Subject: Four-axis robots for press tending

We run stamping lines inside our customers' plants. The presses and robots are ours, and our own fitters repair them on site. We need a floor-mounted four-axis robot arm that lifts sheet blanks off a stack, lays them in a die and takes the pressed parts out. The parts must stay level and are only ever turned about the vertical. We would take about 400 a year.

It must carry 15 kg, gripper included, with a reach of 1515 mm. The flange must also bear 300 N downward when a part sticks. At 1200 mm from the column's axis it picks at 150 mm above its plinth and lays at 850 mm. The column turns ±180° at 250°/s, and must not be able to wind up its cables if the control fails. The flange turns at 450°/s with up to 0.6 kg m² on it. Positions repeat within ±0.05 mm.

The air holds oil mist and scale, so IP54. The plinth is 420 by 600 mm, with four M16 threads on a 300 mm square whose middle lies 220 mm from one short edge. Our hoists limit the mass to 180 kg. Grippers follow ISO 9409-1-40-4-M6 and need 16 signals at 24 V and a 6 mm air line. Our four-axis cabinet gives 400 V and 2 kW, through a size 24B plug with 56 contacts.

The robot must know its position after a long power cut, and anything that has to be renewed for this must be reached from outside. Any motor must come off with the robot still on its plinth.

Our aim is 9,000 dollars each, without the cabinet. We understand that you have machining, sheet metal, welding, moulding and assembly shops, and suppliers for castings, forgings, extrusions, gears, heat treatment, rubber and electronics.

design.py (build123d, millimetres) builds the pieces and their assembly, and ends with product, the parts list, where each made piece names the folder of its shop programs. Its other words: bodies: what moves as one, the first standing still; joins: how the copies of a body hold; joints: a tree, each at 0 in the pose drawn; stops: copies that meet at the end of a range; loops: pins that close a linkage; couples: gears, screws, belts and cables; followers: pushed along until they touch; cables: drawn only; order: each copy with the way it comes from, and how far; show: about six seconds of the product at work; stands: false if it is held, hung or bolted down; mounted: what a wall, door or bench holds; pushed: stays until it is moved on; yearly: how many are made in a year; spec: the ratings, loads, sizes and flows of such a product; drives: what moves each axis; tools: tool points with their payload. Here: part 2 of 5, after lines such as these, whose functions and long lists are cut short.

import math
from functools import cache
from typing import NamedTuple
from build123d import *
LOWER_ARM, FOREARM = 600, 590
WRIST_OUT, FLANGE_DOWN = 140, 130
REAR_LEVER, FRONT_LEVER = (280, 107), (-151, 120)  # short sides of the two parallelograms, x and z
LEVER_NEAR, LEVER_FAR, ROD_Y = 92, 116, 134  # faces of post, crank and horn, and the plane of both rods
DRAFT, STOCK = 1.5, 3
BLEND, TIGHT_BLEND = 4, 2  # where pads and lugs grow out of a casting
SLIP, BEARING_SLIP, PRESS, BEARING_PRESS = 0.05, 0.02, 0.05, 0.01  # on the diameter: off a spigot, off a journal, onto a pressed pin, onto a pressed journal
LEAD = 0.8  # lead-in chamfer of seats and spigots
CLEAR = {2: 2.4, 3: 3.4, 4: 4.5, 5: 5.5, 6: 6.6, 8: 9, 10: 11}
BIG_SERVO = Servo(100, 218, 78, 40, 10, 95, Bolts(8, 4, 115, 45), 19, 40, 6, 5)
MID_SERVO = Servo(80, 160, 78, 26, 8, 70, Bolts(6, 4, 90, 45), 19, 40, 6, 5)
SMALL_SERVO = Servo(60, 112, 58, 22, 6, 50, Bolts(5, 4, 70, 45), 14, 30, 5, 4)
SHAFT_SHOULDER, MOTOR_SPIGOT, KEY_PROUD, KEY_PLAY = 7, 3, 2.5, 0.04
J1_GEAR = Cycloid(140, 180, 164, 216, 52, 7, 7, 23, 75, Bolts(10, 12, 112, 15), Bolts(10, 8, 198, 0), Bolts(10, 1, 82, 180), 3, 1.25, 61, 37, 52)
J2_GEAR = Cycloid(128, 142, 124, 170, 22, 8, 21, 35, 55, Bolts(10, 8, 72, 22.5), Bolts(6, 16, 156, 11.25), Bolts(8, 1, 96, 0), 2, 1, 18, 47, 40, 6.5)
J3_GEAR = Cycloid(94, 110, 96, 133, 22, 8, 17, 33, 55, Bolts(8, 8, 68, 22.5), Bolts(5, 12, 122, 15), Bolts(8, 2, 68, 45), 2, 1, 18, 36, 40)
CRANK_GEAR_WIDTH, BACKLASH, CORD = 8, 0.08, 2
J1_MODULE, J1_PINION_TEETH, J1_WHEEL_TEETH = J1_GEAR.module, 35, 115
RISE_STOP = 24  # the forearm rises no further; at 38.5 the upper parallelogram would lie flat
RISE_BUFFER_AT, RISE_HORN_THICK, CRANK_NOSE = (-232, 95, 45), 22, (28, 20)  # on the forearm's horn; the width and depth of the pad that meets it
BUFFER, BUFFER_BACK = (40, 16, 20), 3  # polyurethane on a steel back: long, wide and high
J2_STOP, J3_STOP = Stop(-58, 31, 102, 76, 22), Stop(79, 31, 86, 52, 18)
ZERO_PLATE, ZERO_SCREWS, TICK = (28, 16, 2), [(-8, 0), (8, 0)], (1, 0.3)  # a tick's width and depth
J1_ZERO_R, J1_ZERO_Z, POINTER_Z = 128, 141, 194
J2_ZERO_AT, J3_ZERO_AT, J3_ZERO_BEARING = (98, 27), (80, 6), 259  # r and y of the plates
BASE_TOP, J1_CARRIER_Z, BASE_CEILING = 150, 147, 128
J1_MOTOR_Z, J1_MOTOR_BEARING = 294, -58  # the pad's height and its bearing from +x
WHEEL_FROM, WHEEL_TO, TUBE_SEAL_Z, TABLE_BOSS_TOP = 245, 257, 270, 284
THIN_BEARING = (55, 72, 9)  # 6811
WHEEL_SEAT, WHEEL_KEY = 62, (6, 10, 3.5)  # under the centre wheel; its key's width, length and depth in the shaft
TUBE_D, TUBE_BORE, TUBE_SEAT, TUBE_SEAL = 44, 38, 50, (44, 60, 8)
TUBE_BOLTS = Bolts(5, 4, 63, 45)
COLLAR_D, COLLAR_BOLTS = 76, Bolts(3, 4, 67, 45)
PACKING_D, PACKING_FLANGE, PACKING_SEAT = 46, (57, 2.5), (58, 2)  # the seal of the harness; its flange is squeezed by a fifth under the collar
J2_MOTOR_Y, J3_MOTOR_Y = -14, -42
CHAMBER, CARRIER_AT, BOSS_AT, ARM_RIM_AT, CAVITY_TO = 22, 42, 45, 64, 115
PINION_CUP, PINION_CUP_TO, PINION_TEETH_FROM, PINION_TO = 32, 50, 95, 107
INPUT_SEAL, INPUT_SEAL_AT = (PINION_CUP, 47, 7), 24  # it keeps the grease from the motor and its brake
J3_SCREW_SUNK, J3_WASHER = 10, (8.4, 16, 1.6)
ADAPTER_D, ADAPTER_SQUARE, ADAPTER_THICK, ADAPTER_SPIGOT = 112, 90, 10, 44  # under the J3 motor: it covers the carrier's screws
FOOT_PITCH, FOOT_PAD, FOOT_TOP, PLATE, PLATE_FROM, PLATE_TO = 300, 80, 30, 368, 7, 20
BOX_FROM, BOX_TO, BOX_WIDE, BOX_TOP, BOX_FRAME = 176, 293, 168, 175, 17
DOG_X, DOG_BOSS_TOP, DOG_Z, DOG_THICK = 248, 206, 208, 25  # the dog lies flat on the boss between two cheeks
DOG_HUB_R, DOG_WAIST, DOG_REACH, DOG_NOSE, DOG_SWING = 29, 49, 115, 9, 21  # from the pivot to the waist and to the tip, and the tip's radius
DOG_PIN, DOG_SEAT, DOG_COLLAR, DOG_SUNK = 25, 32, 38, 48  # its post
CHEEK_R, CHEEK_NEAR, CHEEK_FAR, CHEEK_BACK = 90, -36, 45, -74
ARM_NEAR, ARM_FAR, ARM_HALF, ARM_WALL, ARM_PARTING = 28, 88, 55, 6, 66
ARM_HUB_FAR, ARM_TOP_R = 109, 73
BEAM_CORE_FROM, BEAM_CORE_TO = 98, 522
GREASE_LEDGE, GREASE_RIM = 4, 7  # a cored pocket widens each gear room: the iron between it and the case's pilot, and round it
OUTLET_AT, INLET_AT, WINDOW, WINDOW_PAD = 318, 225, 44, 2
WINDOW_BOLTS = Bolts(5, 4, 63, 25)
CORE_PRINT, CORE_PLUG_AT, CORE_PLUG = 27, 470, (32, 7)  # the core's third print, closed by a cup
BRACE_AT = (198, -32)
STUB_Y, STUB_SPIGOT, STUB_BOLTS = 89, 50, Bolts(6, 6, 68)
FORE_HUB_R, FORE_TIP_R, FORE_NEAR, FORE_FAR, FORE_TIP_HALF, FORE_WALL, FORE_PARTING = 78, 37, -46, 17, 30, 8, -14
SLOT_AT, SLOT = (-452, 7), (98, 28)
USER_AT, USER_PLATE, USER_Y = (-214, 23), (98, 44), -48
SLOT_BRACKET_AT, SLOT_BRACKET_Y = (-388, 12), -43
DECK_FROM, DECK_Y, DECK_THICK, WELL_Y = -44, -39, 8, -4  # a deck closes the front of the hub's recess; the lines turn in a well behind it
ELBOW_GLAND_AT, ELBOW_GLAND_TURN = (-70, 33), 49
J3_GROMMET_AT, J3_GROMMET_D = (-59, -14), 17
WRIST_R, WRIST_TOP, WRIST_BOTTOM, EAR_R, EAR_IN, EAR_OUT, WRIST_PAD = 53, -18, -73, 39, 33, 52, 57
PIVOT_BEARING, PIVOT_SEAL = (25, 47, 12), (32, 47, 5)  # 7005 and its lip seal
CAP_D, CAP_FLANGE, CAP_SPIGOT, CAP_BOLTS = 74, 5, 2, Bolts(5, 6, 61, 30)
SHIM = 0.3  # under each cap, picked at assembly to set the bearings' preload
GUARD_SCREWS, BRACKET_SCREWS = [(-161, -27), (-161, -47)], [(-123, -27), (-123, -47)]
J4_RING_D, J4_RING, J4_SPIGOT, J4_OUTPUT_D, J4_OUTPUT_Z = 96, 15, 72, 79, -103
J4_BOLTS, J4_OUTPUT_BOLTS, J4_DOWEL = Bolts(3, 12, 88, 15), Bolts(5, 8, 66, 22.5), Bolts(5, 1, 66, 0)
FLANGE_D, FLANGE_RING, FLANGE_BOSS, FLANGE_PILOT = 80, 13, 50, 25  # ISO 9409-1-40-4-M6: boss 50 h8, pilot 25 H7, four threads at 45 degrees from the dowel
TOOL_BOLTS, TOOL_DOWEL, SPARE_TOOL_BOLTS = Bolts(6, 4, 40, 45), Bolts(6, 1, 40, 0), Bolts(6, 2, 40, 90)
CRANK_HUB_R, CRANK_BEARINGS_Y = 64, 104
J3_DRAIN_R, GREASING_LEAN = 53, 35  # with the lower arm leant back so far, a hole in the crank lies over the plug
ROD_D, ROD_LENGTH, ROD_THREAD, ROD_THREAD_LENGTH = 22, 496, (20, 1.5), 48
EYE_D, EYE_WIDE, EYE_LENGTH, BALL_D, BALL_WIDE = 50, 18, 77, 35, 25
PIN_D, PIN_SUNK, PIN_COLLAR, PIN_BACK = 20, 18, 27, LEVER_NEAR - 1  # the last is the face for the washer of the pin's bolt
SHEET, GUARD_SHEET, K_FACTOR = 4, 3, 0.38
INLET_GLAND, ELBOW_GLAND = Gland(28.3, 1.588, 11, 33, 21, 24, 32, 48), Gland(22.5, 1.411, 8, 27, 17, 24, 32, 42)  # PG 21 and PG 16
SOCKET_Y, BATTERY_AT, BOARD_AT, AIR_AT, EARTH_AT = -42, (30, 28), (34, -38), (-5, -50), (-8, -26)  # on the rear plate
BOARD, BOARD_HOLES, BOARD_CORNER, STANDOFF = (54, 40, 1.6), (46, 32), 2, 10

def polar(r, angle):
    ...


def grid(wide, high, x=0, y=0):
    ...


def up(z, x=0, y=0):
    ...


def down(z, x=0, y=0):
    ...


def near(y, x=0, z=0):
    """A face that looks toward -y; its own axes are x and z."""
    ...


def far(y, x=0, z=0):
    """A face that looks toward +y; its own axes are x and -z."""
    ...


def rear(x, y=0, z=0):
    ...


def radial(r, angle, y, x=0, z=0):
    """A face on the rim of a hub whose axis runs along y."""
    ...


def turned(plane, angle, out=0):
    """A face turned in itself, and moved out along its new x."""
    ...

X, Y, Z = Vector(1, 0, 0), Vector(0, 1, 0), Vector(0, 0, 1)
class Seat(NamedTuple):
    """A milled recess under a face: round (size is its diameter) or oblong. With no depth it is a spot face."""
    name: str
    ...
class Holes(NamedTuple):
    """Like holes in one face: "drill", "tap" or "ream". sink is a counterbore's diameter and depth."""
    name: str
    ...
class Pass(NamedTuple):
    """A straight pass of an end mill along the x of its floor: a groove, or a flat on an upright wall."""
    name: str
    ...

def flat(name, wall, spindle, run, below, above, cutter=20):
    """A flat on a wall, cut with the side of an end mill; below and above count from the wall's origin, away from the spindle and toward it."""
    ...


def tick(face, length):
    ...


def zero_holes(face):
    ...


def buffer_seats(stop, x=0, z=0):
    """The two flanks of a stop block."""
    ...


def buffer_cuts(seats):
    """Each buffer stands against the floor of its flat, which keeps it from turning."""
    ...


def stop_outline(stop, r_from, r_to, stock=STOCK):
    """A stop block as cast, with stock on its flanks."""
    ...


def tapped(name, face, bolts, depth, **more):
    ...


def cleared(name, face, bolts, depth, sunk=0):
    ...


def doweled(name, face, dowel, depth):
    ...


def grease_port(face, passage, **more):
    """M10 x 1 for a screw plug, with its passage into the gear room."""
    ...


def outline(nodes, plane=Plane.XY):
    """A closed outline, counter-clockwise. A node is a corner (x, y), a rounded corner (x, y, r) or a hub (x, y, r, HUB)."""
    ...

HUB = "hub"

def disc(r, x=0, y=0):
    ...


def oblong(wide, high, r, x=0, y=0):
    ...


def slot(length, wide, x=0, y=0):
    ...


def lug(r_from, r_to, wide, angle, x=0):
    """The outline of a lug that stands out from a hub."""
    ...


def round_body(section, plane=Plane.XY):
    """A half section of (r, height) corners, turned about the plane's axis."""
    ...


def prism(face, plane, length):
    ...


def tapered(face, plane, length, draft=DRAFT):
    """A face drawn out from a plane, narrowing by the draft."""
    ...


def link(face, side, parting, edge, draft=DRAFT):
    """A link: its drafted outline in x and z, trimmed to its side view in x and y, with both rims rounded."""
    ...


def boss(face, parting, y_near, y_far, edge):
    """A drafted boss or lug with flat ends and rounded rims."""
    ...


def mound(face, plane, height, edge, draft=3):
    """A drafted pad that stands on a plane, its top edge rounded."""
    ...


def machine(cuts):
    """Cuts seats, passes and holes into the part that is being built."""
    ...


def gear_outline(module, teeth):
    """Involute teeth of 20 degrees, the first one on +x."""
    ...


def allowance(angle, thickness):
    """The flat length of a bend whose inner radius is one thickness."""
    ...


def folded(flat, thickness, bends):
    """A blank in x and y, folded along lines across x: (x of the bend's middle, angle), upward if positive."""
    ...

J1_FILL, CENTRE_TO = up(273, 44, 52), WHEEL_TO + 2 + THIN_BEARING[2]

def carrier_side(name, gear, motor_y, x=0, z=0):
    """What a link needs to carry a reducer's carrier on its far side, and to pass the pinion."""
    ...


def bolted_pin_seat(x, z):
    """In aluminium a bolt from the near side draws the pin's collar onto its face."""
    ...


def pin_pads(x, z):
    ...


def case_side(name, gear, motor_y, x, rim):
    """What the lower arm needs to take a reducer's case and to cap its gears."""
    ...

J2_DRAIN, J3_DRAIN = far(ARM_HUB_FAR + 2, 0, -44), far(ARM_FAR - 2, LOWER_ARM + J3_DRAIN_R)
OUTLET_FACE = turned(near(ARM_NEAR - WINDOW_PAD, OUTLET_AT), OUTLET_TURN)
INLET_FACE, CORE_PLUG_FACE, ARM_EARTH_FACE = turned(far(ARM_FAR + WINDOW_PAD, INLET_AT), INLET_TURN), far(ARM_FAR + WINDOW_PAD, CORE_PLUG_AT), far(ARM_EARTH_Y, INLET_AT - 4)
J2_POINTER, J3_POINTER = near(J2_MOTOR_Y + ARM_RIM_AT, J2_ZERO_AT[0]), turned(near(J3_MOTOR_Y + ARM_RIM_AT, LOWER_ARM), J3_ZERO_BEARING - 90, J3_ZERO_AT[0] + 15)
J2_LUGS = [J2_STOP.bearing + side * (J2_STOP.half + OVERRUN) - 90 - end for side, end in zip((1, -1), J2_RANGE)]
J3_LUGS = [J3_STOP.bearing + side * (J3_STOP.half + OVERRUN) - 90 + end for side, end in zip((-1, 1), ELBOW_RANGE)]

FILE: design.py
LOWER_ARM_CUTS = [
    *case_side("J2", J2_GEAR, J2_MOTOR_Y, 0, 2 * CHEEK_R + 6),
    *case_side("J3", J3_GEAR, J3_MOTOR_Y, LOWER_ARM, 2 * ARM_TOP_R + 6),
    Seat("face for the conduit flange", OUTLET_FACE, 92, cored=WINDOW - 6),
    Seat("face for the gland plate", INLET_FACE, 92, cored=WINDOW - 6),
    Seat("face for the stub", far(STUB_Y, LOWER_ARM), 100),
    Seat("pilot for the stub", far(STUB_Y, LOWER_ARM), STUB_SPIGOT, STUB_Y - J3_MOTOR_Y - CAVITY_TO + 1, LEAD, True),
    Seat("seat of the J2 drain plug", J2_DRAIN, 32),
    Seat("seat of the J3 drain plug", J3_DRAIN, 20, over=7),
    Seat("face round the core plug", CORE_PLUG_FACE, 56, cored=CORE_PLUG[0] - 8),
    Seat("seat of the core plug", CORE_PLUG_FACE, CORE_PLUG[0], ARM_WALL + WINDOW_PAD + 1, LEAD, True, CORE_PLUG[0] - 8),
    Seat("bare seat of the earth lug", ARM_EARTH_FACE, 28),
    Seat("pointer of J2", J2_POINTER, 26, over=7),
    Seat("pointer of J3", near(J3_MOTOR_Y + ARM_RIM_AT, 499, 25), (52, 60)),
    tick(J2_POINTER, 6),
    tick(J3_POINTER, 8),
    Holes("earth screw", ARM_EARTH_FACE, [(0, 0)], "tap", 5, 8.5),
    OUTLET_HOLES := tapped("conduit flange screws", OUTLET_FACE, WINDOW_BOLTS, ARM_WALL + WINDOW_PAD, through=True),
    INLET_HOLES := tapped("gland plate screws", INLET_FACE, WINDOW_BOLTS, ARM_WALL + WINDOW_PAD, through=True),
    tapped("stub screws", far(STUB_Y, LOWER_ARM), STUB_BOLTS, 10),  # blind: the grease lies behind
    Holes("grease port", J2_DRAIN, [(0, 0)], "tap", 10, 10, True, fine=1),
    grease_port(J3_DRAIN, 18),
    Holes("thread for the shipping brace", near(ARM_NEAR), [BRACE_AT], "tap", 8, 12),  # blind, in a boss: the cables lie behind
]


@cache
def lower_arm_outside():
    rim = J2_MOTOR_Y + ARM_RIM_AT
    shape = outline([(0, 0, CHEEK_R, HUB), (175, -ARM_HALF, 260), (510, -ARM_HALF, 150), (LOWER_ARM, 0, ARM_TOP_R, HUB), (490, ARM_HALF, 200), (175, ARM_HALF, 260)])
    side = [(-100, rim + 0.5), (104, rim + 0.5, 50), (152, ARM_NEAR, 90), (365, ARM_NEAR, 100), (410, ARM_NEAR - 6, 200), (485, ARM_NEAR + 1, 200), (700, ARM_NEAR + 1), (700, ARM_FAR), (165, ARM_FAR, 150), (70, ARM_HUB_FAR, 150), (-100, ARM_HUB_FAR)]
    with BuildPart() as arm:
        add(link(shape, side, ARM_PARTING, 5))
        add(tapered(disc(CHEEK_R - 0.5), near(rim + 8), 8 + STOCK))
        add(tapered(disc(ARM_TOP_R - 1.5, LOWER_ARM), near(ARM_NEAR + 6), ARM_NEAR + 6 - J3_MOTOR_Y - ARM_RIM_AT + STOCK))
        add(tapered(disc(46, LOWER_ARM), far(ARM_FAR - 1), STUB_Y + STOCK - ARM_FAR + 1, 5))
        add(tapered(disc(43, OUTLET_AT), near(ARM_NEAR + 1), 1 + WINDOW_PAD + STOCK, 20))
        add(tapered(disc(43, INLET_AT), far(ARM_FAR - 1), 1 + WINDOW_PAD + STOCK, 20))
        add(tapered(disc(14, 0, 44), far(ARM_HUB_FAR - 1), 3 + STOCK, 10))
        add(tapered(disc(CORE_PLUG[0] / 2 + 8), CORE_PLUG_FACE.offset(-1 - WINDOW_PAD), 1 + WINDOW_PAD + STOCK, 20))
        add(tapered(disc(8), J2_POINTER.offset(-4), 4 + STOCK, 10))
        for stop, angles, x in ((J2_STOP, J2_LUGS, 0), (J3_STOP, J3_LUGS, LOWER_ARM)):  # the lugs that meet the buffers
            for angle in angles:
                add(boss(lug(stop.r - 22, stop.r + BUFFER[1] / 2, stop.lug, angle, x), ARM_PARTING, stop.y - BUFFER[0] / 2 + 3, stop.y + BUFFER[0] / 2 + 2, 2.5))
                fillet(arm.edges(Select.NEW), TIGHT_BLEND)
        add(mound(outline([(484, 46, 3), (488, 4, 3), (518, 14, 3)]), near(ARM_NEAR + 2), 11, 1.5, 4))  # pointer of the J3 zero mark
        fillet(arm.edges(Select.NEW), BLEND)
    return arm.part


def j2_grease_pocket():
    """With it the gear room takes 350 g of grease and keeps a tenth of air. It follows the far face down toward the beam, and leaves the stock on the room's floor."""
    start, end, floor = J2_MOTOR_Y + CARRIER_AT + J2_GEAR.top + 1 + GREASE_LEDGE, BEAM_CORE_FROM - ARM_WALL, ARM_HUB_FAR - ARM_WALL
    shape = outline([(0, 0, CHEEK_R - GREASE_RIM, HUB), (end, -67, 8), (end, 67, 8)])
    with BuildPart() as pocket:
        add(link(shape, [(-100, start), (100, start), (100, floor - 7), (70, floor, 100), (-100, floor)], start, 3))
        add(mound(disc(J2_GEAR.body / 2 - 7.5), near(floor + 1), floor + 1 - J2_MOTOR_Y - CAVITY_TO + STOCK, 2), mode=Mode.SUBTRACT)
        fillet(pocket.edges(Select.NEW), TIGHT_BLEND)
    return pocket.part


def j3_grease_pocket():
    """Likewise for 260 g. It leaves pads for the stub's screws and the drain plug."""
    start, end, floor = J3_MOTOR_Y + CARRIER_AT + J3_GEAR.top + 1 + GREASE_LEDGE, BEAM_CORE_TO + ARM_WALL, ARM_FAR - ARM_WALL
    shape = outline([(LOWER_ARM, 0, ARM_TOP_R - GREASE_RIM, HUB), (end, 52, 8), (end, -52, 8)])
    with BuildPart() as pocket:
        add(link(shape, [(500, start), (700, start), (700, floor), (500, floor)], start, 3))
        for pad in (disc(J3_GEAR.body / 2 - 6), oblong(40, 24, 4, J3_DRAIN_R)):
            add(mound(pad, near(floor + 1, LOWER_ARM), floor + 1 - J3_MOTOR_Y - CAVITY_TO + STOCK, 2), mode=Mode.SUBTRACT)
            fillet(pocket.edges(Select.NEW), TIGHT_BLEND)
    return pocket.part


@cache
def lower_arm_cores():
    half = ARM_HALF - ARM_WALL - 1
    shape = outline([(BEAM_CORE_FROM, -66, 8), (175, -half, 250), (BEAM_CORE_TO, -half, 8), (BEAM_CORE_TO, half, 8), (175, half, 250), (BEAM_CORE_FROM, 66, 8)])
    side = [(80, 58), (106, 57, 40), (154, ARM_NEAR + ARM_WALL, 80), (365, ARM_NEAR + ARM_WALL, 100), (410, ARM_NEAR + ARM_WALL - 6, 200), (485, ARM_NEAR + ARM_WALL + 1, 200), (540, ARM_NEAR + ARM_WALL + 1), (540, ARM_FAR - ARM_WALL), (164, ARM_FAR - ARM_WALL, 150), (80, 100)]
    with BuildPart() as beam:
        add(link(shape, side, ARM_PARTING, 4))
        for face, d in ((OUTLET_FACE, WINDOW), (INLET_FACE, WINDOW), (CORE_PLUG_FACE, CORE_PLUG[0] - 2 * STOCK)):  # the prints: one below, and one above on each side of the core's middle
            add(tapered(disc(d / 2 + 0.5), face.offset(-12), 12 + STOCK + CORE_PRINT, 2))
        add(mound(disc(11), ARM_EARTH_FACE.offset(-10), 10 + STOCK, 1.5), mode=Mode.SUBTRACT)
        add(mound(disc(10), far(ARM_NEAR + 2, *BRACE_AT), 19, 3), mode=Mode.SUBTRACT)

    def hub(gear, motor_y, x, pocket):
        r, deep = gear.body / 2 - STOCK, CAVITY_TO - ARM_RIM_AT - STOCK
        return round_body([(0, -deep), (r - 4, -deep, 4), (r - 4, -32, 2), (r, -28, 2), (r, 8), (0, 8)], near(motor_y + ARM_RIM_AT, x)).fuse(pocket)

    return beam.part, hub(J2_GEAR, J2_MOTOR_Y, 0, j2_grease_pocket()), hub(J3_GEAR, J3_MOTOR_Y, LOWER_ARM, j3_grease_pocket())


def make_lower_arm():
    with BuildPart() as arm:
        add(lower_arm_outside())
        add(lower_arm_cores(), mode=Mode.SUBTRACT)
        machine(LOWER_ARM_CUTS)
    return arm.part


# ======================================================================== forearm

RECESS_FLOOR, ADAPTER_Y = -24, J3_MOTOR_Y + ADAPTER_THICK
ADAPTER_FACE = near(ADAPTER_Y)
USER_FACE = near(USER_Y, *USER_AT)
USER_BOLTS = grid(USER_PLATE[0] - 10, USER_PLATE[1] - 10)
J3_FILL = near(ADAPTER_Y, 0, -57)
J3_PASSAGE = Plane((0, -22, -FORE_HUB_R), X, (0, -1, -4))  # from the hub's rim through the filler to the room between seal and carrier
RISE_SEAT = Plane(RISE_BUFFER_AT, Y, Z)
EQUIPMENT_FACE, EQUIPMENT_AT, EQUIPMENT_PITCH = radial(FORE_HUB_R, 94.3, FORE_PARTING), 135, (28, 60)
ELBOW_GLAND_FACE, J3_GROMMET_FACE = turned(near(DECK_Y, *ELBOW_GLAND_AT), ELBOW_GLAND_TURN), turned(near(DECK_Y, *J3_GROMMET_AT), -90)
J3_BUFFER_SEATS, J3_ZERO = buffer_seats(J3_STOP), turned(radial(J3_ZERO_AT[0], J3_ZERO_BEARING, J3_ZERO_AT[1]), 90)
MOTOR_BRACKET_FACE = near(J3_MOTOR_Y, 55)
FOREARM_CUTS = [
    Seat("face for the J3 adapter", ADAPTER_FACE, (ADAPTER_SQUARE + 4, ADAPTER_SQUARE + 4), over=ADAPTER_THICK + STOCK + 1),
    Seat("pilot for the J3 adapter", ADAPTER_FACE, ADAPTER_SPIGOT, CHAMBER - ADAPTER_THICK, LEAD, True),
    *carrier_side("J3", J3_GEAR, J3_MOTOR_Y),
    Seat("seat of the conduit gland", ELBOW_GLAND_FACE, 36, over=DECK_Y - FORE_NEAR + 1),
    Seat("seat of the grommet", J3_GROMMET_FACE, J3_GROMMET_D + 5, over=DECK_Y - FORE_NEAR + 1),
    Seat("room for the J3 case's screws", far(FORE_FAR), J3_GEAR.flange + 3, FORE_FAR - J3_MOTOR_Y - BOSS_AT, cored=100),
    Seat("seat of the motor bracket", MOTOR_BRACKET_FACE, (28, 44)),
    Seat("seat of the J3 filler", J3_FILL, 20),
    Seat("face for the user plate", USER_FACE, (USER_PLATE[0] + 16, USER_PLATE[1] + 16)),
    Seat("face for the slot bracket", near(SLOT_BRACKET_Y, SLOT_BRACKET_AT[0] - 10, SLOT_BRACKET_AT[1]), (48, 48)),
    *buffer_cuts([*J3_BUFFER_SEATS, RISE_SEAT]),
    flat("seat of the zero plate", J3_ZERO, Y, 36, ZERO_PLATE[1] / 2 + 1, 12),
    Seat("near face of the tip", near(-FORE_TIP_HALF, -FOREARM), 56),
    Seat("far face of the tip", far(FORE_TIP_HALF, -FOREARM), 56),
    Seat("seat of the wrist shaft", far(FORE_TIP_HALF, -FOREARM), PIVOT_BEARING[0], 2 * FORE_TIP_HALF + 1, LEAD, True),
    J3_MOTOR_HOLES := tapped("J3 motor screws", ADAPTER_FACE, MID_SERVO.bolts, 14),
    J3_CARRIER_HOLES := Holes("J3 carrier screws", ADAPTER_FACE, J3_GEAR.carrier_bolts.points, "drill", CLEAR[8], CARRIER_AT - ADAPTER_THICK, True, (J3_WASHER[1] + 1, J3_SCREW_SUNK)),
    J3_DOWEL_HOLE := doweled("J3 dowels", far(J3_MOTOR_Y + CARRIER_AT), J3_GEAR.dowel, 10),
    MOTOR_BRACKET_HOLES := Holes("motor bracket screws", MOTOR_BRACKET_FACE, [(3, -11), (3, 11)], "tap", 5, 12),
    USER_HOLES := Holes("user plate screws", USER_FACE, USER_BOLTS, "tap", 4, FORE_WALL + 2, True),
    SLOT_BRACKET_HOLES := Holes("slot bracket screws", near(SLOT_BRACKET_Y, *SLOT_BRACKET_AT), [(0, -10), (0, 10)], "tap", 5, 13, True),
    grease_port(J3_FILL, 20),
    grease_port(J3_PASSAGE, 17, countersink=11),
    Holes("grease passage", J3_PASSAGE, [(0, 0)], "drill", 5, FORE_HUB_R - INPUT_SEAL[1] / 2 + 4),
    ELBOW_GLAND_HOLE := Holes("PG 16 for the conduit gland", ELBOW_GLAND_FACE, [(0, 0)], "tap", ELBOW_GLAND.thread, DECK_THICK, True, fine=ELBOW_GLAND.pitch),
    J3_GROMMET_HOLE := Holes("grommet", J3_GROMMET_FACE, [(0, 0)], "drill", J3_GROMMET_D, DECK_THICK, True),
    Holes("equipment threads on top", EQUIPMENT_FACE, grid(*EQUIPMENT_PITCH, 0, EQUIPMENT_AT), "tap", 6, 10),  # blind, in two ribs
    Holes("equipment threads", Plane((-500, 5, -33), (0, 1, 0), (0.13, 0, -1)), [(-9, 0), (9, 0)], "tap", 6, 14, True),  # they also drain the beam
    zero_holes(J3_ZERO),
]


def rise_horn():
    """It stands on the far side, and carries the buffer that meets the bell crank's nose."""
    x, y, z = RISE_BUFFER_AT
    with BuildPart() as horn:
        with BuildSketch(near(FORE_FAR - 5, x, z + STOCK + 2)):
            RectangleRounded(RISE_HORN_THICK, 46, 4, align=(Align.CENTER, Align.MAX))
        with BuildSketch(near(y + BUFFER[0] / 2 + 1, x, z + STOCK)):
            RectangleRounded(RISE_HORN_THICK - 4, 24, 4, align=(Align.CENTER, Align.MAX))
        loft(ruled=True)
    return horn.part.solid()


@cache
def forearm_outside():
    shape = outline([(0, 0, FORE_HUB_R, HUB), (-240, 60, 900), (-480, 35, 500), (-FOREARM, 0, FORE_TIP_R, HUB), (-400, -20, 900), (-160, -13, 240)])
    side = [(-640, 1 - FORE_TIP_HALF), (-505, 1 - FORE_TIP_HALF, 600), (-310, FORE_NEAR, 900), (90, FORE_NEAR), (90, FORE_FAR), (-200, FORE_FAR, 900), (-490, FORE_TIP_HALF - 1, 900), (-640, FORE_TIP_HALF - 1)]
    with BuildPart() as arm:
        add(link(shape, side, FORE_PARTING, 6))
        add(tapered(disc(25, -FOREARM), near(2 - FORE_TIP_HALF), 2 + STOCK, 10))
        add(tapered(disc(25, -FOREARM), far(FORE_TIP_HALF - 2), 2 + STOCK, 10))
        add(tapered(oblong(USER_PLATE[0] + 5, USER_PLATE[1] + 5, 6, *USER_AT), near(FORE_NEAR + 1), FORE_NEAR + 1 - USER_Y + STOCK, 10))
        fillet(arm.edges(Select.NEW), BLEND)
        add(tapered(oblong(36, 38, 6, SLOT_BRACKET_AT[0] - 9, SLOT_BRACKET_AT[1]), near(-35), -35 - SLOT_BRACKET_Y + STOCK, 10))
        fillet(arm.edges(Select.NEW), BLEND)
        add(boss(stop_outline(J3_STOP, J3_STOP.r - 20, J3_STOP.r + 18.5, STOCK + 2.5), FORE_PARTING, FORE_PARTING - 3, FORE_FAR - 1, 1.5))  # root of the stop block
        fillet(arm.edges(Select.NEW), TIGHT_BLEND)
        add(mound(stop_outline(J3_STOP, J3_STOP.r - 9, J3_STOP.r + 16).mirror(Plane.XZ), far(FORE_FAR - 4), J3_STOP.y + BUFFER[0] / 2 + 6 - FORE_FAR, 2, 1))
        add(rise_horn())
        fillet(arm.edges(Select.NEW), BLEND)
        add(boss(lug(70, J3_ZERO_AT[0] + STOCK, 30, J3_ZERO_BEARING), FORE_PARTING, FORE_PARTING - 2, 15, 1.5))  # zero mark of J3
        fillet(arm.edges(Select.NEW), TIGHT_BLEND)
        add(mound(slot(36, 18).rotate(Axis.Z, 90), Plane((-500, 5, -25), (1, 0, 0.13), (0.13, 0, -1)), 8, 1, 25))
        fillet(arm.edges(Select.NEW), TIGHT_BLEND)
        add(round_body([(0, J3_MOTOR_Y + BOSS_AT + STOCK), (54, J3_MOTOR_Y + BOSS_AT + STOCK, 2), (55, -5, 3), (65, -5, 3), (66, 30), (0, 30)], far(0)), mode=Mode.SUBTRACT)
        add(mound(oblong(26, 90, 6, DECK_FROM - 13), far(WELL_Y - 2), J3_MOTOR_Y + BOSS_AT + STOCK - WELL_Y + 1, 1.5))  # floor of the well
    return arm.part

@cache
def forearm_core():
    shape = outline([(-72, 62, 6), (-240, 60 - FORE_WALL, 900), (-480, 35 - FORE_WALL, 400), (-560, 27, 8), (-560, -25, 8), (-400, FORE_WALL - 20, 800), (-160, FORE_WALL - 13, 200), (-72, -36, 6)])
    side = [(-570, -21), (-505, -21, 600), (-310, FORE_NEAR + FORE_WALL, 900), (-60, FORE_NEAR + FORE_WALL), (-60, FORE_FAR - FORE_WALL), (-200, FORE_FAR - FORE_WALL, 900), (-490, 21, 900), (-570, 21)]
    with BuildPart() as recess:
        add(round_body([(0, -RECESS_FLOOR), (69.5, -RECESS_FLOOR, 3), (71, 56), (0, 56)], near(0)))
        add(mound(oblong(ADAPTER_SQUARE + 2, ADAPTER_SQUARE + 2, 16), near(RECESS_FLOOR + 1), RECESS_FLOOR + 1 - ADAPTER_Y + STOCK, 1.5), mode=Mode.SUBTRACT)
        add(mound(oblong(42, 38, 4, 64), near(RECESS_FLOOR + 1), RECESS_FLOOR + 1 - J3_MOTOR_Y + STOCK - 0.5, 1.5), mode=Mode.SUBTRACT)
        add(mound(slot(50, 20, -60).rotate(Axis.Z, 90), near(RECESS_FLOOR + 1), RECESS_FLOOR + 0.5 - ADAPTER_Y + STOCK, 1.5), mode=Mode.SUBTRACT)
        add(mound(oblong(40, 140, 4, DECK_FROM - 19), near(RECESS_FLOOR + 1), RECESS_FLOOR + 1 - DECK_Y + STOCK, 1.5), mode=Mode.SUBTRACT)  # the deck
    with BuildPart() as core:
        add(link(shape, side, FORE_PARTING, 4))
        add(prism(oblong(64, 160, 4, DECK_FROM - 20), near(DECK_Y + DECK_THICK), 20), mode=Mode.SUBTRACT)
        add(prism(oblong(46, 76, 8, DECK_FROM - 27, 9), near(WELL_Y), WELL_Y - DECK_Y - DECK_THICK))  # the well
        add(prism(disc(7.5), ELBOW_GLAND_FACE.offset(-DECK_THICK - 1), 2 * DECK_THICK + 4))
        for side in (-1, 1):  # ribs for the threads on top
            add(prism(oblong(80, 16, 2, 0, EQUIPMENT_AT + side * EQUIPMENT_PITCH[1] / 2), EQUIPMENT_FACE, -18), mode=Mode.SUBTRACT)
        add(recess.part)
        add(tapered(slot(*SLOT, *SLOT_AT), near(-18), 30))
        add(tapered(oblong(USER_PLATE[0] - 22, USER_PLATE[1] - 12, 8, *USER_AT), near(-30), 30))
    return core.part


def make_forearm():
    with BuildPart() as arm:
        add(forearm_outside())
        add(forearm_core(), mode=Mode.SUBTRACT)
        machine(FOREARM_CUTS)
    return arm.part


# ======================================================================== wrist housing

J4_MOTOR_FACE, J4_UNIT_FACE = up(WRIST_TOP, -WRIST_OUT), down(WRIST_BOTTOM, -WRIST_OUT)
WRIST_CUTS = [
    Seat("near ear", near(-EAR_OUT), 2 * EAR_R + 2),
    Seat("far ear", far(EAR_OUT), 2 * EAR_R + 2),
    Seat("both bearing seats, in line", near(-EAR_OUT), PIVOT_BEARING[1], 2 * EAR_OUT + 1, LEAD, True),
    Seat("near pads", near(-WRIST_PAD, -136, -38), (84, 52)),
    *bolted_pin_seat(*FRONT_LEVER),
    Seat("J4 motor face", J4_MOTOR_FACE, 91, cored=40),
    Seat("J4 motor pilot", J4_MOTOR_FACE, SMALL_SERVO.spigot, 20, LEAD, True, 40),
    Seat("face for the J4 unit", J4_UNIT_FACE, 2 * WRIST_R + 6, cored=62, over=STOCK + 3),
    Seat("pilot for the J4 unit", J4_UNIT_FACE, J4_SPIGOT, 36, LEAD, True, 64, ledge=40),
    tapped("near cap screws", near(-EAR_OUT), CAP_BOLTS, 13),
    tapped("far cap screws", far(EAR_OUT), CAP_BOLTS, 13),
    GUARD_HOLES := Holes("guard screws", near(-WRIST_PAD), GUARD_SCREWS, "tap", 5, 11),
    BRACKET_HOLES := Holes("bracket screws", near(-WRIST_PAD), BRACKET_SCREWS, "tap", 5, 11),
    J4_MOTOR_HOLES := tapped("J4 motor screws", J4_MOTOR_FACE, SMALL_SERVO.bolts, 12),
    tapped("J4 unit screws", J4_UNIT_FACE, J4_BOLTS, 12),
]


@cache
def wrist_outside():
    hx, hz = FRONT_LEVER
    fork = outline([(0, 0, EAR_R, HUB), (-74, WRIST_TOP - 1, 20), (-WRIST_OUT, WRIST_TOP - 1, 7), (-WRIST_OUT, -62, 7), (-70, -64, 60)])
    horn = outline([(hx, hz, 22, HUB), (-180, 20, 200), (-178, -70, 12), (-98, -70, 12), (-116, 20, 100)])
    lean = outline([(30, -64), (44, -64, 10), (LEVER_FAR - 1, 42, 60), (LEVER_FAR - 1, 160), (LEVER_NEAR, 160), (LEVER_NEAR, 50, 40), (44, -22), (30, -22)])
    with BuildPart() as blade:
        add(tapered(horn.mirror(Plane.XZ), far(20), LEVER_FAR, 1))
        add(prism(lean, rear(-250), 200), mode=Mode.INTERSECT)
        flanks = [f for f in blade.faces() if abs(f.normal_at().Y) > 0.5 and f.center().Z > -55 and f.center().Y > 45]
        fillet([e for f in flanks for e in f.edges() if sum(e in g.edges() for g in flanks) == 1 and e.bounding_box().size.Z > 1], 3.5)
    with BuildPart() as wrist:
        add(boss(fork, 0, 1 - EAR_OUT, EAR_OUT - 1, 5))
        add(round_body([(0, WRIST_BOTTOM - 7), (WRIST_R, WRIST_BOTTOM - 2), (WRIST_R + 2, WRIST_TOP - 0.5, 2), (46, WRIST_TOP + 2), (0, WRIST_TOP + 3.5)], up(0, -WRIST_OUT)))
        fillet(wrist.edges(Select.NEW), BLEND)
        for plane in (near(-10), far(10)):
            add(tapered(disc(EAR_R - 1), plane, EAR_OUT + STOCK - 10, 1))
        add(mound(slot(38, 18).rotate(Axis.Z, 90).translate((GUARD_SCREWS[0][0], -38)), near(-40), WRIST_PAD + STOCK - 40, 1.5, 1.5))
        fillet(wrist.edges(Select.NEW), BLEND)
        add(mound(oblong(38, 38, 6, -116, -38), near(-40), WRIST_PAD + STOCK - 40, 1.5, 1.5))
        add(blade.part)
        add(pin_pads(hx, hz))
    return wrist.part


@cache
def wrist_cores():
    """The gap of the fork, and the room for the J4 unit."""
    wide, narrow = J4_SPIGOT / 2 - STOCK, SMALL_SERVO.spigot / 2 - STOCK
    return prism(oblong(110, 2 * EAR_IN, 6, 7), up(-80), 140), round_body([(0, -95), (wide, -95), (wide, -40, 1), (narrow, -40, 3), (narrow, 0), (0, 0)], up(0, -WRIST_OUT))


def make_wrist():
    with BuildPart() as wrist:
        add(wrist_outside())
        add(wrist_cores(), mode=Mode.SUBTRACT)
        machine(WRIST_CUTS)
    return wrist.part


# ======================================================================== bell crank

CRANK_PARTING = 102
CRANK_FACE = CRANK_BEARINGS_Y + 2 * PIVOT_BEARING[2] + CAP_SPIGOT
BELL_CRANK_CUTS = [
    Seat("face for the cap", far(CRANK_FACE), CAP_D + 14),
    Seat("bearing seat", far(CRANK_FACE), PIVOT_BEARING[1], CRANK_FACE - CRANK_BEARINGS_Y, LEAD, True),
    Seat("way for the stub", far(CRANK_BEARINGS_Y), PIVOT_BEARING[1] - 6, 5, over=1),
    Seat("room for the stub's flange", near(LEVER_NEAR), 96, CRANK_BEARINGS_Y - 4 - LEVER_NEAR, over=1),
    *bolted_pin_seat(*FRONT_LEVER), *bolted_pin_seat(*REAR_LEVER),
    Seat("way to the J3 drain plug", near(LEVER_NEAR, *polar(J3_DRAIN_R, 90 - GREASING_LEAN)), 18, LEVER_FAR - LEVER_NEAR, over=1),
    tapped("cap screws", far(CRANK_FACE), CAP_BOLTS, 13),
]


def crank_nose():
    """Beyond the front pin, with a pad for the forearm's buffer. It is drawn as the forearm meets it."""
    (x, y, z), (wide, deep), back = RISE_BUFFER_AT, CRANK_NOSE, Rot(0, 0, -RISE_STOP)
    pin, z = Vector(FRONT_LEVER).rotate(Axis.Z, RISE_STOP), z + BUFFER[2]
    arm = outline([(x - wide / 2, z, 4), (x + wide - 4, z, 4), (pin.X, pin.Y, 21, HUB), (pin.X, z + deep + 7, 30), (x - wide / 2, z + deep, 6)])
    pad = oblong(wide - 4, deep - 2, 4, x, z + deep / 2 - 1.3)
    return [boss(back * arm, CRANK_PARTING, LEVER_NEAR + 0.5, LEVER_FAR - 1.5, 3), mound(back * pad, near(CRANK_PARTING), CRANK_PARTING - y + BUFFER[0] / 2 + 1, 1.5, 1)]


@cache
def bell_crank_outside():
    shape = outline([(0, 0, CRANK_HUB_R, HUB), (120, 16, 200), (*REAR_LEVER, 22, HUB), (50, 88, 600), (*FRONT_LEVER, 22, HUB), (-84, 42, 70)])
    with BuildPart() as crank:
        add(boss(shape, CRANK_PARTING, LEVER_NEAR, LEVER_FAR - 1, 3))
        add(mound(outline([(66, 30, 6), (236, 98, 5), (56, 74, 6)]), near(LEVER_FAR), 11, 2), mode=Mode.SUBTRACT)
        add(crank_nose())
        add(tapered(disc(CAP_D / 2 + 4), far(LEVER_FAR - 2), CRANK_FACE + STOCK - LEVER_FAR + 2, 5))
        for x, z in (FRONT_LEVER, REAR_LEVER):
            add(pin_pads(x, z))
    return crank.part


def make_bell_crank():
    with BuildPart() as crank:
        add(bell_crank_outside())
        machine(BELL_CRANK_CUTS)
    return crank.part


# ======================================================================== turned pieces, each along z

class Turned(NamedTuple):
    """The outside and the bore as (r, z) corners from the low end to the high end."""
    outside: list
    bore: list = []
    grooves: list = []  # outside: (z from, z to, root radius)
    reliefs: list = []  # inside, the same

    @property
    def section(self):
        low, high = self.outside[0][1], self.outside[-1][1]
        corners = [*self.outside, *(self.bore[::-1] or [(0, high), (0, low)])]
        if self.bore and self.bore[0][1] > low:
            corners.append((0, low))
        if self.bore and self.bore[-1][1] < high:
            corners.insert(len(self.outside), (0, high))
        return outline(corners, Plane.XZ)


def turn(piece):
    """Revolves a turned piece into the part that is being built."""
    revolve(piece.section, Axis.Z)
    for z0, z1, root in piece.grooves:
        add(ring(2 * root, 400, z0, z1), mode=Mode.SUBTRACT)
    for z0, z1, root in piece.reliefs:
        add(ring(0, 2 * root, z0, z1), mode=Mode.SUBTRACT)


def ring(bore, d, z0, z1):
    return round_body([(bore / 2, z0), (d / 2, z0), (d / 2, z1), (bore / 2, z1)])


def bore_through(d, z0, z1, lead=0.5):
    return [(d / 2 + lead, z0), (d / 2, z0 + lead), (d / 2, z1 - lead), (d / 2 + lead, z1)]


def tip_radius(module, teeth):
    return module * (teeth / 2 + 1)


def cut_teeth(module, teeth, z0, z1):
    add(prism(disc(tip_radius(module, teeth) + 2) - gear_outline(module, teeth), up(z0), z1 - z0), mode=Mode.SUBTRACT)


def block(x0, x1, half, z0, z1, y=0):
    return Solid.make_box(x1 - x0, 2 * half, z1 - z0, Plane((x0, y - half, z0)))


def keyway_depth(servo):
    return servo.shaft / 2 + KEY_PROUD + 0.3


def keyway(servo, z0, z1):
    """To DIN 6885."""
    return block(0, keyway_depth(servo), (servo.key + KEY_PLAY) / 2, z0, z1)


SUN_FROM = J1_CARRIER_Z + J1_GEAR.top + 1
SUN_TO, JOURNAL_R = SUN_FROM + CRANK_GEAR_WIDTH, (THIN_BEARING[0] + BEARING_PRESS) / 2
CENTRE_FROM = SUN_FROM - 1 - THIN_BEARING[2]
SUN_R, WHEEL_R = tip_radius(J1_GEAR.module, J1_GEAR.sun_teeth), tip_radius(J1_MODULE, J1_WHEEL_TEETH)
WHEEL_SEAT_R = (WHEEL_SEAT + PRESS) / 2
CENTRE_GEAR = Turned(  # the wheel is a piece of its own, so that a hob can run out of the sun's teeth
    [(JOURNAL_R - 0.5, CENTRE_FROM), (JOURNAL_R, CENTRE_FROM + 0.5), (JOURNAL_R, SUN_FROM - 1), (30, SUN_FROM - 1), (30, SUN_FROM), (SUN_R - LEAD, SUN_FROM), (SUN_R, SUN_FROM + LEAD), (SUN_R, SUN_TO), (34, SUN_TO),
     (34, WHEEL_FROM), (WHEEL_SEAT_R, WHEEL_FROM), (WHEEL_SEAT_R, WHEEL_TO - 1), (30, WHEEL_TO), (30, WHEEL_TO + 2), (JOURNAL_R, WHEEL_TO + 2), (JOURNAL_R, CENTRE_TO - 0.5), (JOURNAL_R - 0.5, CENTRE_TO)],
    bore_through(TUBE_D + 3, CENTRE_FROM, CENTRE_TO))
KEY_SEAT = Pass("key seat", Plane((WHEEL_SEAT / 2 - WHEEL_KEY[2], 0, (WHEEL_FROM + WHEEL_TO) / 2), Z, X), WHEEL_KEY[1] - WHEEL_KEY[0], WHEEL_KEY[0], WHEEL_KEY[2] + 0.5)
CENTRE_WHEEL = Turned([(WHEEL_R - 0.5, WHEEL_FROM), (WHEEL_R, WHEEL_FROM + 0.5), (WHEEL_R, WHEEL_TO - 0.5), (WHEEL_R - 0.5, WHEEL_TO)], bore_through(WHEEL_SEAT, WHEEL_FROM, WHEEL_TO))
WHEEL_KEYWAY = WHEEL_SEAT / 2 + KEY_PROUD + 0.3


def make_centre_gear():
    with BuildPart() as gear:
        turn(CENTRE_GEAR)
        machine([KEY_SEAT])
        cut_teeth(J1_GEAR.module, J1_GEAR.sun_teeth, SUN_FROM, SUN_TO)
    return gear.part


def make_centre_wheel():
    with BuildPart() as wheel:
        turn(CENTRE_WHEEL)
        add(block(0, WHEEL_KEYWAY, (WHEEL_KEY[0] + KEY_PLAY) / 2, WHEEL_FROM, WHEEL_TO), mode=Mode.SUBTRACT)
        cut_teeth(J1_MODULE, J1_WHEEL_TEETH, WHEEL_FROM, WHEEL_TO)
    return wheel.part


J1_PINION_FROM, J1_PINION_TO, J1_PINION_R = J1_MOTOR_Z - WHEEL_TO - 2, J1_MOTOR_Z - WHEEL_FROM + 2, tip_radius(J1_MODULE, J1_PINION_TEETH)
J1_PINION = Turned(  # counted from the motor's face
    [(16.5, SHAFT_SHOULDER), (17, SHAFT_SHOULDER + 0.5), (17, J1_PINION_FROM), (J1_PINION_R, J1_PINION_FROM), (J1_PINION_R, J1_PINION_TO)],
    bore_through(BIG_SERVO.shaft, SHAFT_SHOULDER, J1_PINION_TO))


def make_j1_pinion():
    with BuildPart() as pinion:
        turn(J1_PINION)
        cut_teeth(J1_MODULE, J1_PINION_TEETH, J1_PINION_FROM, J1_PINION_TO)
        add(keyway(BIG_SERVO, SHAFT_SHOULDER, J1_PINION_TO), mode=Mode.SUBTRACT)
    return pinion.part


INPUT_R, CUP_FLOOR, KEYWAY_TO = tip_radius(J2_GEAR.module, J2_GEAR.sun_teeth), BIG_SERVO.shaft_length + 2, 34
INPUT_PINION = Turned(  # counted from the motor's face; the input seal runs on the ground cup
    [(PINION_CUP / 2 - 0.5, SHAFT_SHOULDER), (PINION_CUP / 2, SHAFT_SHOULDER + 0.5), (PINION_CUP / 2, PINION_CUP_TO - 4), (PINION_CUP / 2 - 1.5, PINION_CUP_TO), (INPUT_R, PINION_CUP_TO), (INPUT_R, PINION_TO - 0.5), (INPUT_R - 0.5, PINION_TO)],
    [(BIG_SERVO.shaft / 2 + 0.5, SHAFT_SHOULDER), (BIG_SERVO.shaft / 2, SHAFT_SHOULDER + 0.5), (BIG_SERVO.shaft / 2, CUP_FLOOR), (CLEAR[5] / 2, CUP_FLOOR), (CLEAR[5] / 2, PINION_TO)],
    [(PINION_TEETH_FROM - 15, PINION_TEETH_FROM, 7.5)], [(KEYWAY_TO, CUP_FLOOR - 2, 12.6)])


def make_input_pinion():
    with BuildPart() as pinion:
        turn(INPUT_PINION)
        cut_teeth(J2_GEAR.module, J2_GEAR.sun_teeth, PINION_TEETH_FROM, PINION_TO)
        add(keyway(BIG_SERVO, SHAFT_SHOULDER, KEYWAY_TO), mode=Mode.SUBTRACT)
    return pinion.part


ADAPTER_PILOT_R, ADAPTER_BORE_R, MOTOR_PILOT_R, ADAPTER_TO = (ADAPTER_SPIGOT - SLIP) / 2, PINION_CUP / 2 + 2, MID_SERVO.spigot / 2, ADAPTER_THICK + 7
J3_ADAPTER = Turned(  # counted from the motor's face; each of its two faces has a sealing land of 5 all round
    [(ADAPTER_D / 2 - 0.5, 0), (ADAPTER_D / 2, 0.5), (ADAPTER_D / 2, ADAPTER_THICK), (ADAPTER_PILOT_R, ADAPTER_THICK), (ADAPTER_PILOT_R, ADAPTER_TO - LEAD), (ADAPTER_PILOT_R - LEAD, ADAPTER_TO)],
    [(MOTOR_PILOT_R + 0.5, 0), (MOTOR_PILOT_R, 0.5), (MOTOR_PILOT_R, MOTOR_SPIGOT + 1), (ADAPTER_BORE_R, MOTOR_SPIGOT + 1), (ADAPTER_BORE_R, ADAPTER_TO)])
J3_ADAPTER_CUTS = [
    *[flat("side", Plane((*polar(ADAPTER_SQUARE / 2, angle), 0), z_dir=(*polar(1, angle), 0)), -Z, 0.8 * ADAPTER_SQUARE, ADAPTER_THICK + 0.3, 0.5) for angle in range(0, 360, 90)],
    cleared("motor screws", down(0), MID_SERVO.bolts, ADAPTER_THICK),
]


def make_j3_adapter():
    with BuildPart() as adapter:
        turn(J3_ADAPTER)
        machine(J3_ADAPTER_CUTS)
    return adapter.part


def o_ring_groove(z, d):
    """For a ring of the usual cord in a bore of diameter d: squeezed by a fifth."""
    return z - 1.35, z + 1.35, d / 2 - 0.8 * CORD


TUBE_FROM, TUBE_TO, TUBE_RING_Z, TUBE_SEAT_R = BASE_CEILING - 6, TUBE_SEAL_Z + TUBE_SEAL[2], BASE_CEILING + 10, (TUBE_SEAT - SLIP) / 2
CABLE_TUBE = Turned(
    [(37.5, TUBE_FROM), (38, TUBE_FROM + 0.5), (38, BASE_CEILING), (TUBE_SEAT_R, BASE_CEILING), (TUBE_SEAT_R, J1_CARRIER_Z - 2), (TUBE_SEAT_R - 1, J1_CARRIER_Z - 1), (TUBE_D / 2, J1_CARRIER_Z - 1), (TUBE_D / 2, TUBE_TO - 1.5), (TUBE_D / 2 - 0.8, TUBE_TO)],
    [(TUBE_BORE / 2 + 4, TUBE_FROM), (TUBE_BORE / 2 + 1.2, TUBE_FROM + 2.8), (TUBE_BORE / 2, TUBE_FROM + 7), (TUBE_BORE / 2, TUBE_TO - 1), (TUBE_BORE / 2 + 1, TUBE_TO)], [o_ring_groove(TUBE_RING_Z, TUBE_SEAT)])
CABLE_TUBE_CUTS = [cleared("flange screws", down(TUBE_FROM), TUBE_BOLTS, BASE_CEILING - TUBE_FROM)]


def make_cable_tube():
    with BuildPart() as tube:
        turn(CABLE_TUBE)
        machine(CABLE_TUBE_CUTS)
    return tube.part


STUB_FLANGE, STUB_SHOULDER, STUB_R, STUB_PILOT_R = 9, CRANK_BEARINGS_Y - STUB_Y, (PIVOT_BEARING[0] - BEARING_SLIP) / 2, (STUB_SPIGOT - SLIP) / 2
STUB_TO, STUB_RING_Z = STUB_SHOULDER + 2 * PIVOT_BEARING[2] - 0.3, -5
CRANK_STUB = Turned(
    [(STUB_PILOT_R - 1, -10), (STUB_PILOT_R, -9), (STUB_PILOT_R, 0), (42, 0), (42, STUB_FLANGE), (15.5, STUB_FLANGE), (15.5, STUB_SHOULDER), (STUB_R, STUB_SHOULDER), (STUB_R, STUB_TO - 0.8), (STUB_R - 0.8, STUB_TO)],
    [], [o_ring_groove(STUB_RING_Z, STUB_SPIGOT)])
CRANK_STUB_CUTS = [cleared("flange screws", up(STUB_FLANGE), STUB_BOLTS, STUB_FLANGE, 5), Holes("end screw", up(STUB_TO), [(0, 0)], "tap", 8, 17)]


def make_crank_stub():
    with BuildPart() as stub:
        turn(CRANK_STUB)
        machine(CRANK_STUB_CUTS)
    return stub.part


EAR_BEARING_Y = EAR_OUT - CAP_SPIGOT - PIVOT_BEARING[2]
SHAFT_HALF, SHAFT_HEAD = EAR_OUT - CAP_SPIGOT, (30, 4)
SHAFT_FROM, SHAFT_TO = -SHAFT_HALF - SHAFT_HEAD[1], SHAFT_HALF - 0.3
WRIST_SHAFT = Turned(  # it slides in; its head and an end washer clamp both inner rings, both sleeves and the forearm's tip
    [(SHAFT_HEAD[0] / 2 - 0.5, SHAFT_FROM), (SHAFT_HEAD[0] / 2, SHAFT_FROM + 0.5), (SHAFT_HEAD[0] / 2, -SHAFT_HALF), (STUB_R, -SHAFT_HALF), (STUB_R, SHAFT_TO - 0.8), (STUB_R - 0.8, SHAFT_TO)])
WRIST_SHAFT_CUTS = [Holes("end screw", up(SHAFT_TO), [(0, 0)], "tap", 8, 17), Holes("thread for a puller", down(SHAFT_FROM), [(0, 0)], "tap", 8, 17)]


def make_wrist_shaft():
    with BuildPart() as shaft:
        turn(WRIST_SHAFT)
        machine(WRIST_SHAFT_CUTS)
    return shaft.part


SPACER_LENGTH = EAR_BEARING_Y - FORE_TIP_HALF
SEAL_SLEEVE = Turned(
    [(PIVOT_SEAL[0] / 2 - 0.4, 0), (PIVOT_SEAL[0] / 2, 0.4), (PIVOT_SEAL[0] / 2, SPACER_LENGTH - 0.4), (PIVOT_SEAL[0] / 2 - 0.4, SPACER_LENGTH)], bore_through(PIVOT_BEARING[0] + 0.1, 0, SPACER_LENGTH, 0.4))


def make_seal_sleeve():
    with BuildPart() as sleeve:
        turn(SEAL_SLEEVE)
    return sleeve.part


CAP_PILOT_R, CAP_NOSE = (PIVOT_BEARING[1] - SLIP) / 2, CAP_SPIGOT - SHIM
BEARING_CAP = Turned(
    [(CAP_PILOT_R - 0.3, -CAP_NOSE), (CAP_PILOT_R, 0.3 - CAP_NOSE), (CAP_PILOT_R, 0), (CAP_D / 2, 0), (CAP_D / 2, CAP_FLANGE - 0.8), (CAP_D / 2 - 0.8, CAP_FLANGE), (23, CAP_FLANGE), (21, CAP_FLANGE + 4)],
    [(20, -CAP_NOSE), (20, 2), (16, 6.5), (0, 6.5)])
BEARING_CAP_CUTS = [cleared("screws", up(CAP_FLANGE), CAP_BOLTS, CAP_FLANGE)]


def make_bearing_cap():
    with BuildPart() as cap:
        turn(BEARING_CAP)
        machine(BEARING_CAP_CUTS)
    return cap.part


PIN_PRESS_R, PIN_SEAT_R = (PIN_D + PRESS) / 2, (PIN_D - BEARING_SLIP) / 2
BALL_FROM = ROD_Y - BALL_WIDE / 2 - LEVER_FAR
PIN_TO = BALL_FROM + BALL_WIDE - 0.3
ROD_PIN = Turned(
    [(PIN_PRESS_R - 0.6, -PIN_SUNK), (PIN_PRESS_R, 1.5 - PIN_SUNK), (PIN_PRESS_R, 0), (PIN_COLLAR / 2, 0), (PIN_COLLAR / 2, BALL_FROM - 1.5), (PIN_COLLAR / 2 - 1.5, BALL_FROM), (PIN_SEAT_R, BALL_FROM), (PIN_SEAT_R, PIN_TO - 0.8), (PIN_SEAT_R - 0.8, PIN_TO)])
ROD_PIN_CUTS = [Holes("end screw", up(PIN_TO), [(0, 0)], "tap", 8, 17), Holes("bolt", down(-PIN_SUNK), [(0, 0)], "tap", 8, 15)]


def make_rod_pin():
    with BuildPart() as pin:
        turn(ROD_PIN)
        machine(ROD_PIN_CUTS)
    return pin.part


ROD_END, ROD_NECK, ROD_FLATS = ROD_LENGTH / 2, ROD_LENGTH / 2 - ROD_THREAD_LENGTH, (19, 20, -170)  # flats: across, long, place
ROD = Turned(  # left-hand thread at +z, right-hand at -z: turning the rod sets the flange level
    [(ROD_THREAD[0] / 2 - 1.2, -ROD_END), (ROD_THREAD[0] / 2, 1.2 - ROD_END), (ROD_THREAD[0] / 2, -ROD_NECK), (ROD_D / 2, 1 - ROD_NECK),
     (ROD_D / 2, ROD_NECK - 1), (ROD_THREAD[0] / 2, ROD_NECK), (ROD_THREAD[0] / 2, ROD_END - 1.2), (ROD_THREAD[0] / 2 - 1.2, ROD_END)])
ROD_CUTS = [Seat("spanner flat", Plane((side * ROD_FLATS[0] / 2, 0, ROD_FLATS[2]), (0, 1, 0), (side, 0, 0)), (60, ROD_FLATS[1] + 1)) for side in (-1, 1)]


def make_rod():
    with BuildPart() as rod:
        turn(ROD)
        machine(ROD_CUTS)
    return rod.part


FLANGE_LENGTH, FLANGE_SPIGOT = FLANGE_DOWN + J4_OUTPUT_Z, (40, 3)
TOOL_FLANGE = Turned(  # z counts down from the reducer's output face
    [((FLANGE_SPIGOT[0] - SLIP) / 2 - 0.5, -FLANGE_SPIGOT[1]), ((FLANGE_SPIGOT[0] - SLIP) / 2, 0.5 - FLANGE_SPIGOT[1]), ((FLANGE_SPIGOT[0] - SLIP) / 2, 0), (FLANGE_D / 2, 0), (FLANGE_D / 2, FLANGE_RING - 0.8), (FLANGE_D / 2 - 0.8, FLANGE_RING),
     (FLANGE_BOSS / 2, FLANGE_RING), (FLANGE_BOSS / 2, FLANGE_LENGTH - 0.8), (FLANGE_BOSS / 2 - 0.8, FLANGE_LENGTH)],
    [(0, FLANGE_LENGTH - 10), (FLANGE_PILOT / 2, FLANGE_LENGTH - 10), (FLANGE_PILOT / 2, FLANGE_LENGTH - 0.8), (FLANGE_PILOT / 2 + 0.8, FLANGE_LENGTH)])
TOOL_FLANGE_CUTS = [
    cleared("screws to the reducer", up(FLANGE_RING), J4_OUTPUT_BOLTS, FLANGE_RING, 5.5),
    tapped("tool screws", up(FLANGE_LENGTH), TOOL_BOLTS, 12),
    doweled("tool dowel", up(FLANGE_LENGTH), TOOL_DOWEL, 8),
    doweled("dowel to the reducer", down(0), J4_DOWEL, 6),
    tapped("spare tool screws", up(FLANGE_LENGTH), SPARE_TOOL_BOLTS, 12),
    tick(Plane((0, FLANGE_D / 2, FLANGE_RING / 2), Z, Y), FLANGE_RING),
]


def make_tool_flange():
    with BuildPart() as flange:
        turn(TOOL_FLANGE)
        machine(TOOL_FLANGE_CUTS)
    return flange.part


DOG_LIFT, DOG_PRESS_R, DOG_JOURNAL_R = DOG_Z - DOG_BOSS_TOP, (DOG_SEAT + PRESS) / 2, DOG_PIN / 2 - 0.1
DOG_POST_TO = DOG_LIFT + DOG_THICK + 0.8
DOG_POST = Turned(
    [(DOG_PRESS_R - 0.6, -DOG_SUNK), (DOG_PRESS_R, 1.5 - DOG_SUNK), (DOG_PRESS_R, 0), (DOG_COLLAR / 2, 0), (DOG_COLLAR / 2, DOG_LIFT), (DOG_JOURNAL_R, DOG_LIFT), (DOG_JOURNAL_R, DOG_POST_TO - 0.5), (DOG_JOURNAL_R - 0.5, DOG_POST_TO)])
DOG_POST_CUTS = [Holes("end screw", up(DOG_POST_TO), [(0, 0)], "tap", 8, 15)]


def make_dog_post():
    with BuildPart() as post:
        turn(DOG_POST)
        machine(DOG_POST_CUTS)
    return post.part


# ======================================================================== plates and brackets, each cut flat in x and y

class Blank(NamedTuple):
    """A laser-cut blank: its outline with windows, plain holes (x, y, d), tapped holes (x, y, m), bends and engraved ticks (from, to)."""
    face: Face
    thickness: float
    holes: list = []
    taps: list = []
    bends: list = []
    ticks: list = []

    @property
    def flat(self):
        return self.face.cut(*[disc(d / 2, x, y) for x, y, d in self.holes + self.taps]).faces()[0]

    def on(self, x, y=0):
        """Where a point of the blank's underside comes to lie."""
        place = Location()
        for at, angle in self.bends:
            if x > at:
                length = allowance(angle, self.thickness)
                hinge = Vector(at - length / 2, 0, 2 * self.thickness if angle > 0 else -self.thickness)
                place = place * Pos(hinge) * Rot(0, -angle, 0) * Pos(-hinge) * Pos(-length, 0, 0)
        return place * Pos(x, y, 0)


def sheet_piece(blank):
    with BuildPart() as piece:
        add(folded(blank.flat, blank.thickness, blank.bends))
        for a, b in ((Vector(*a, blank.thickness), Vector(*b, blank.thickness)) for a, b in blank.ticks):
            machine([tick(Plane((a + b) / 2, b - a, Z), (b - a).length)._replace(cutter=TICK[0] / 2)])
    return piece.part


def sized(points, d):
    return [(x, y, d) for x, y in points]


def plate(*nodes):
    return outline(list(nodes))


DOG_WAIST_HALF = DOG_HUB_R / math.cos(math.radians(DOG_SWING)) - DOG_WAIST * math.tan(math.radians(DOG_SWING))
STOP_DOG = Blank(plate((0, 0, DOG_HUB_R, HUB), (-DOG_WAIST, DOG_WAIST_HALF, 6), (DOG_NOSE - DOG_REACH, 0, DOG_NOSE, HUB), (-DOG_WAIST, -DOG_WAIST_HALF, 6)), DOG_THICK, [(0, 0, DOG_PIN)])

ZERO_BLANK = Blank(oblong(*ZERO_PLATE[:2], 1.5), ZERO_PLATE[2], sized(ZERO_SCREWS, CLEAR[4]), ticks=[((0, -ZERO_PLATE[1] / 2), (0, ZERO_PLATE[1] / 2))])
POINTER_TIP = J1_ZERO_Z + ZERO_PLATE[1] / 2 + 3 - POINTER_Z
POINTER = Blank(plate((17, -11, 1.5), (17, 11, 1.5), (POINTER_TIP + 16, 11, 10), (POINTER_TIP, 6, 1.5), (POINTER_TIP, -6, 1.5), (POINTER_TIP + 16, -11, 10)), ZERO_PLATE[2], ZERO_BLANK.holes,
                ticks=[((POINTER_TIP, 0), (POINTER_TIP + 10, 0))])
COLLAR = Blank(disc(COLLAR_D / 2), GUARD_SHEET, [(0, 0, PACKING_D)] + sized(COLLAR_BOLTS.points, CLEAR[3]))

SOCKET_CUT, SOCKET_FLANGE, SOCKET_PITCH, SOCKET_THICK = (35, 112), (43, 140), (32, 130), 4.5  # heavy-duty housing of size 24B
SOCKET_BOLTS = grid(*SOCKET_PITCH, SOCKET_Y)
BATTERY_CUT, BATTERY_BOLTS = (68, 58), [(BATTERY_AT[0], BATTERY_AT[1] + side * 35) for side in (-1, 1)]
BATTERY_FLANGE, HOLDER_SCREWS = (74, 80), [(-22, -35), (22, 35)]  # the holder stays on the plate when the cover is off
STANDOFFS = grid(*BOARD_HOLES, *BOARD_AT)

REAR_OUTLINE = oblong(BOX_WIDE - 6, BOX_TOP - PLATE_FROM - 4, 5)
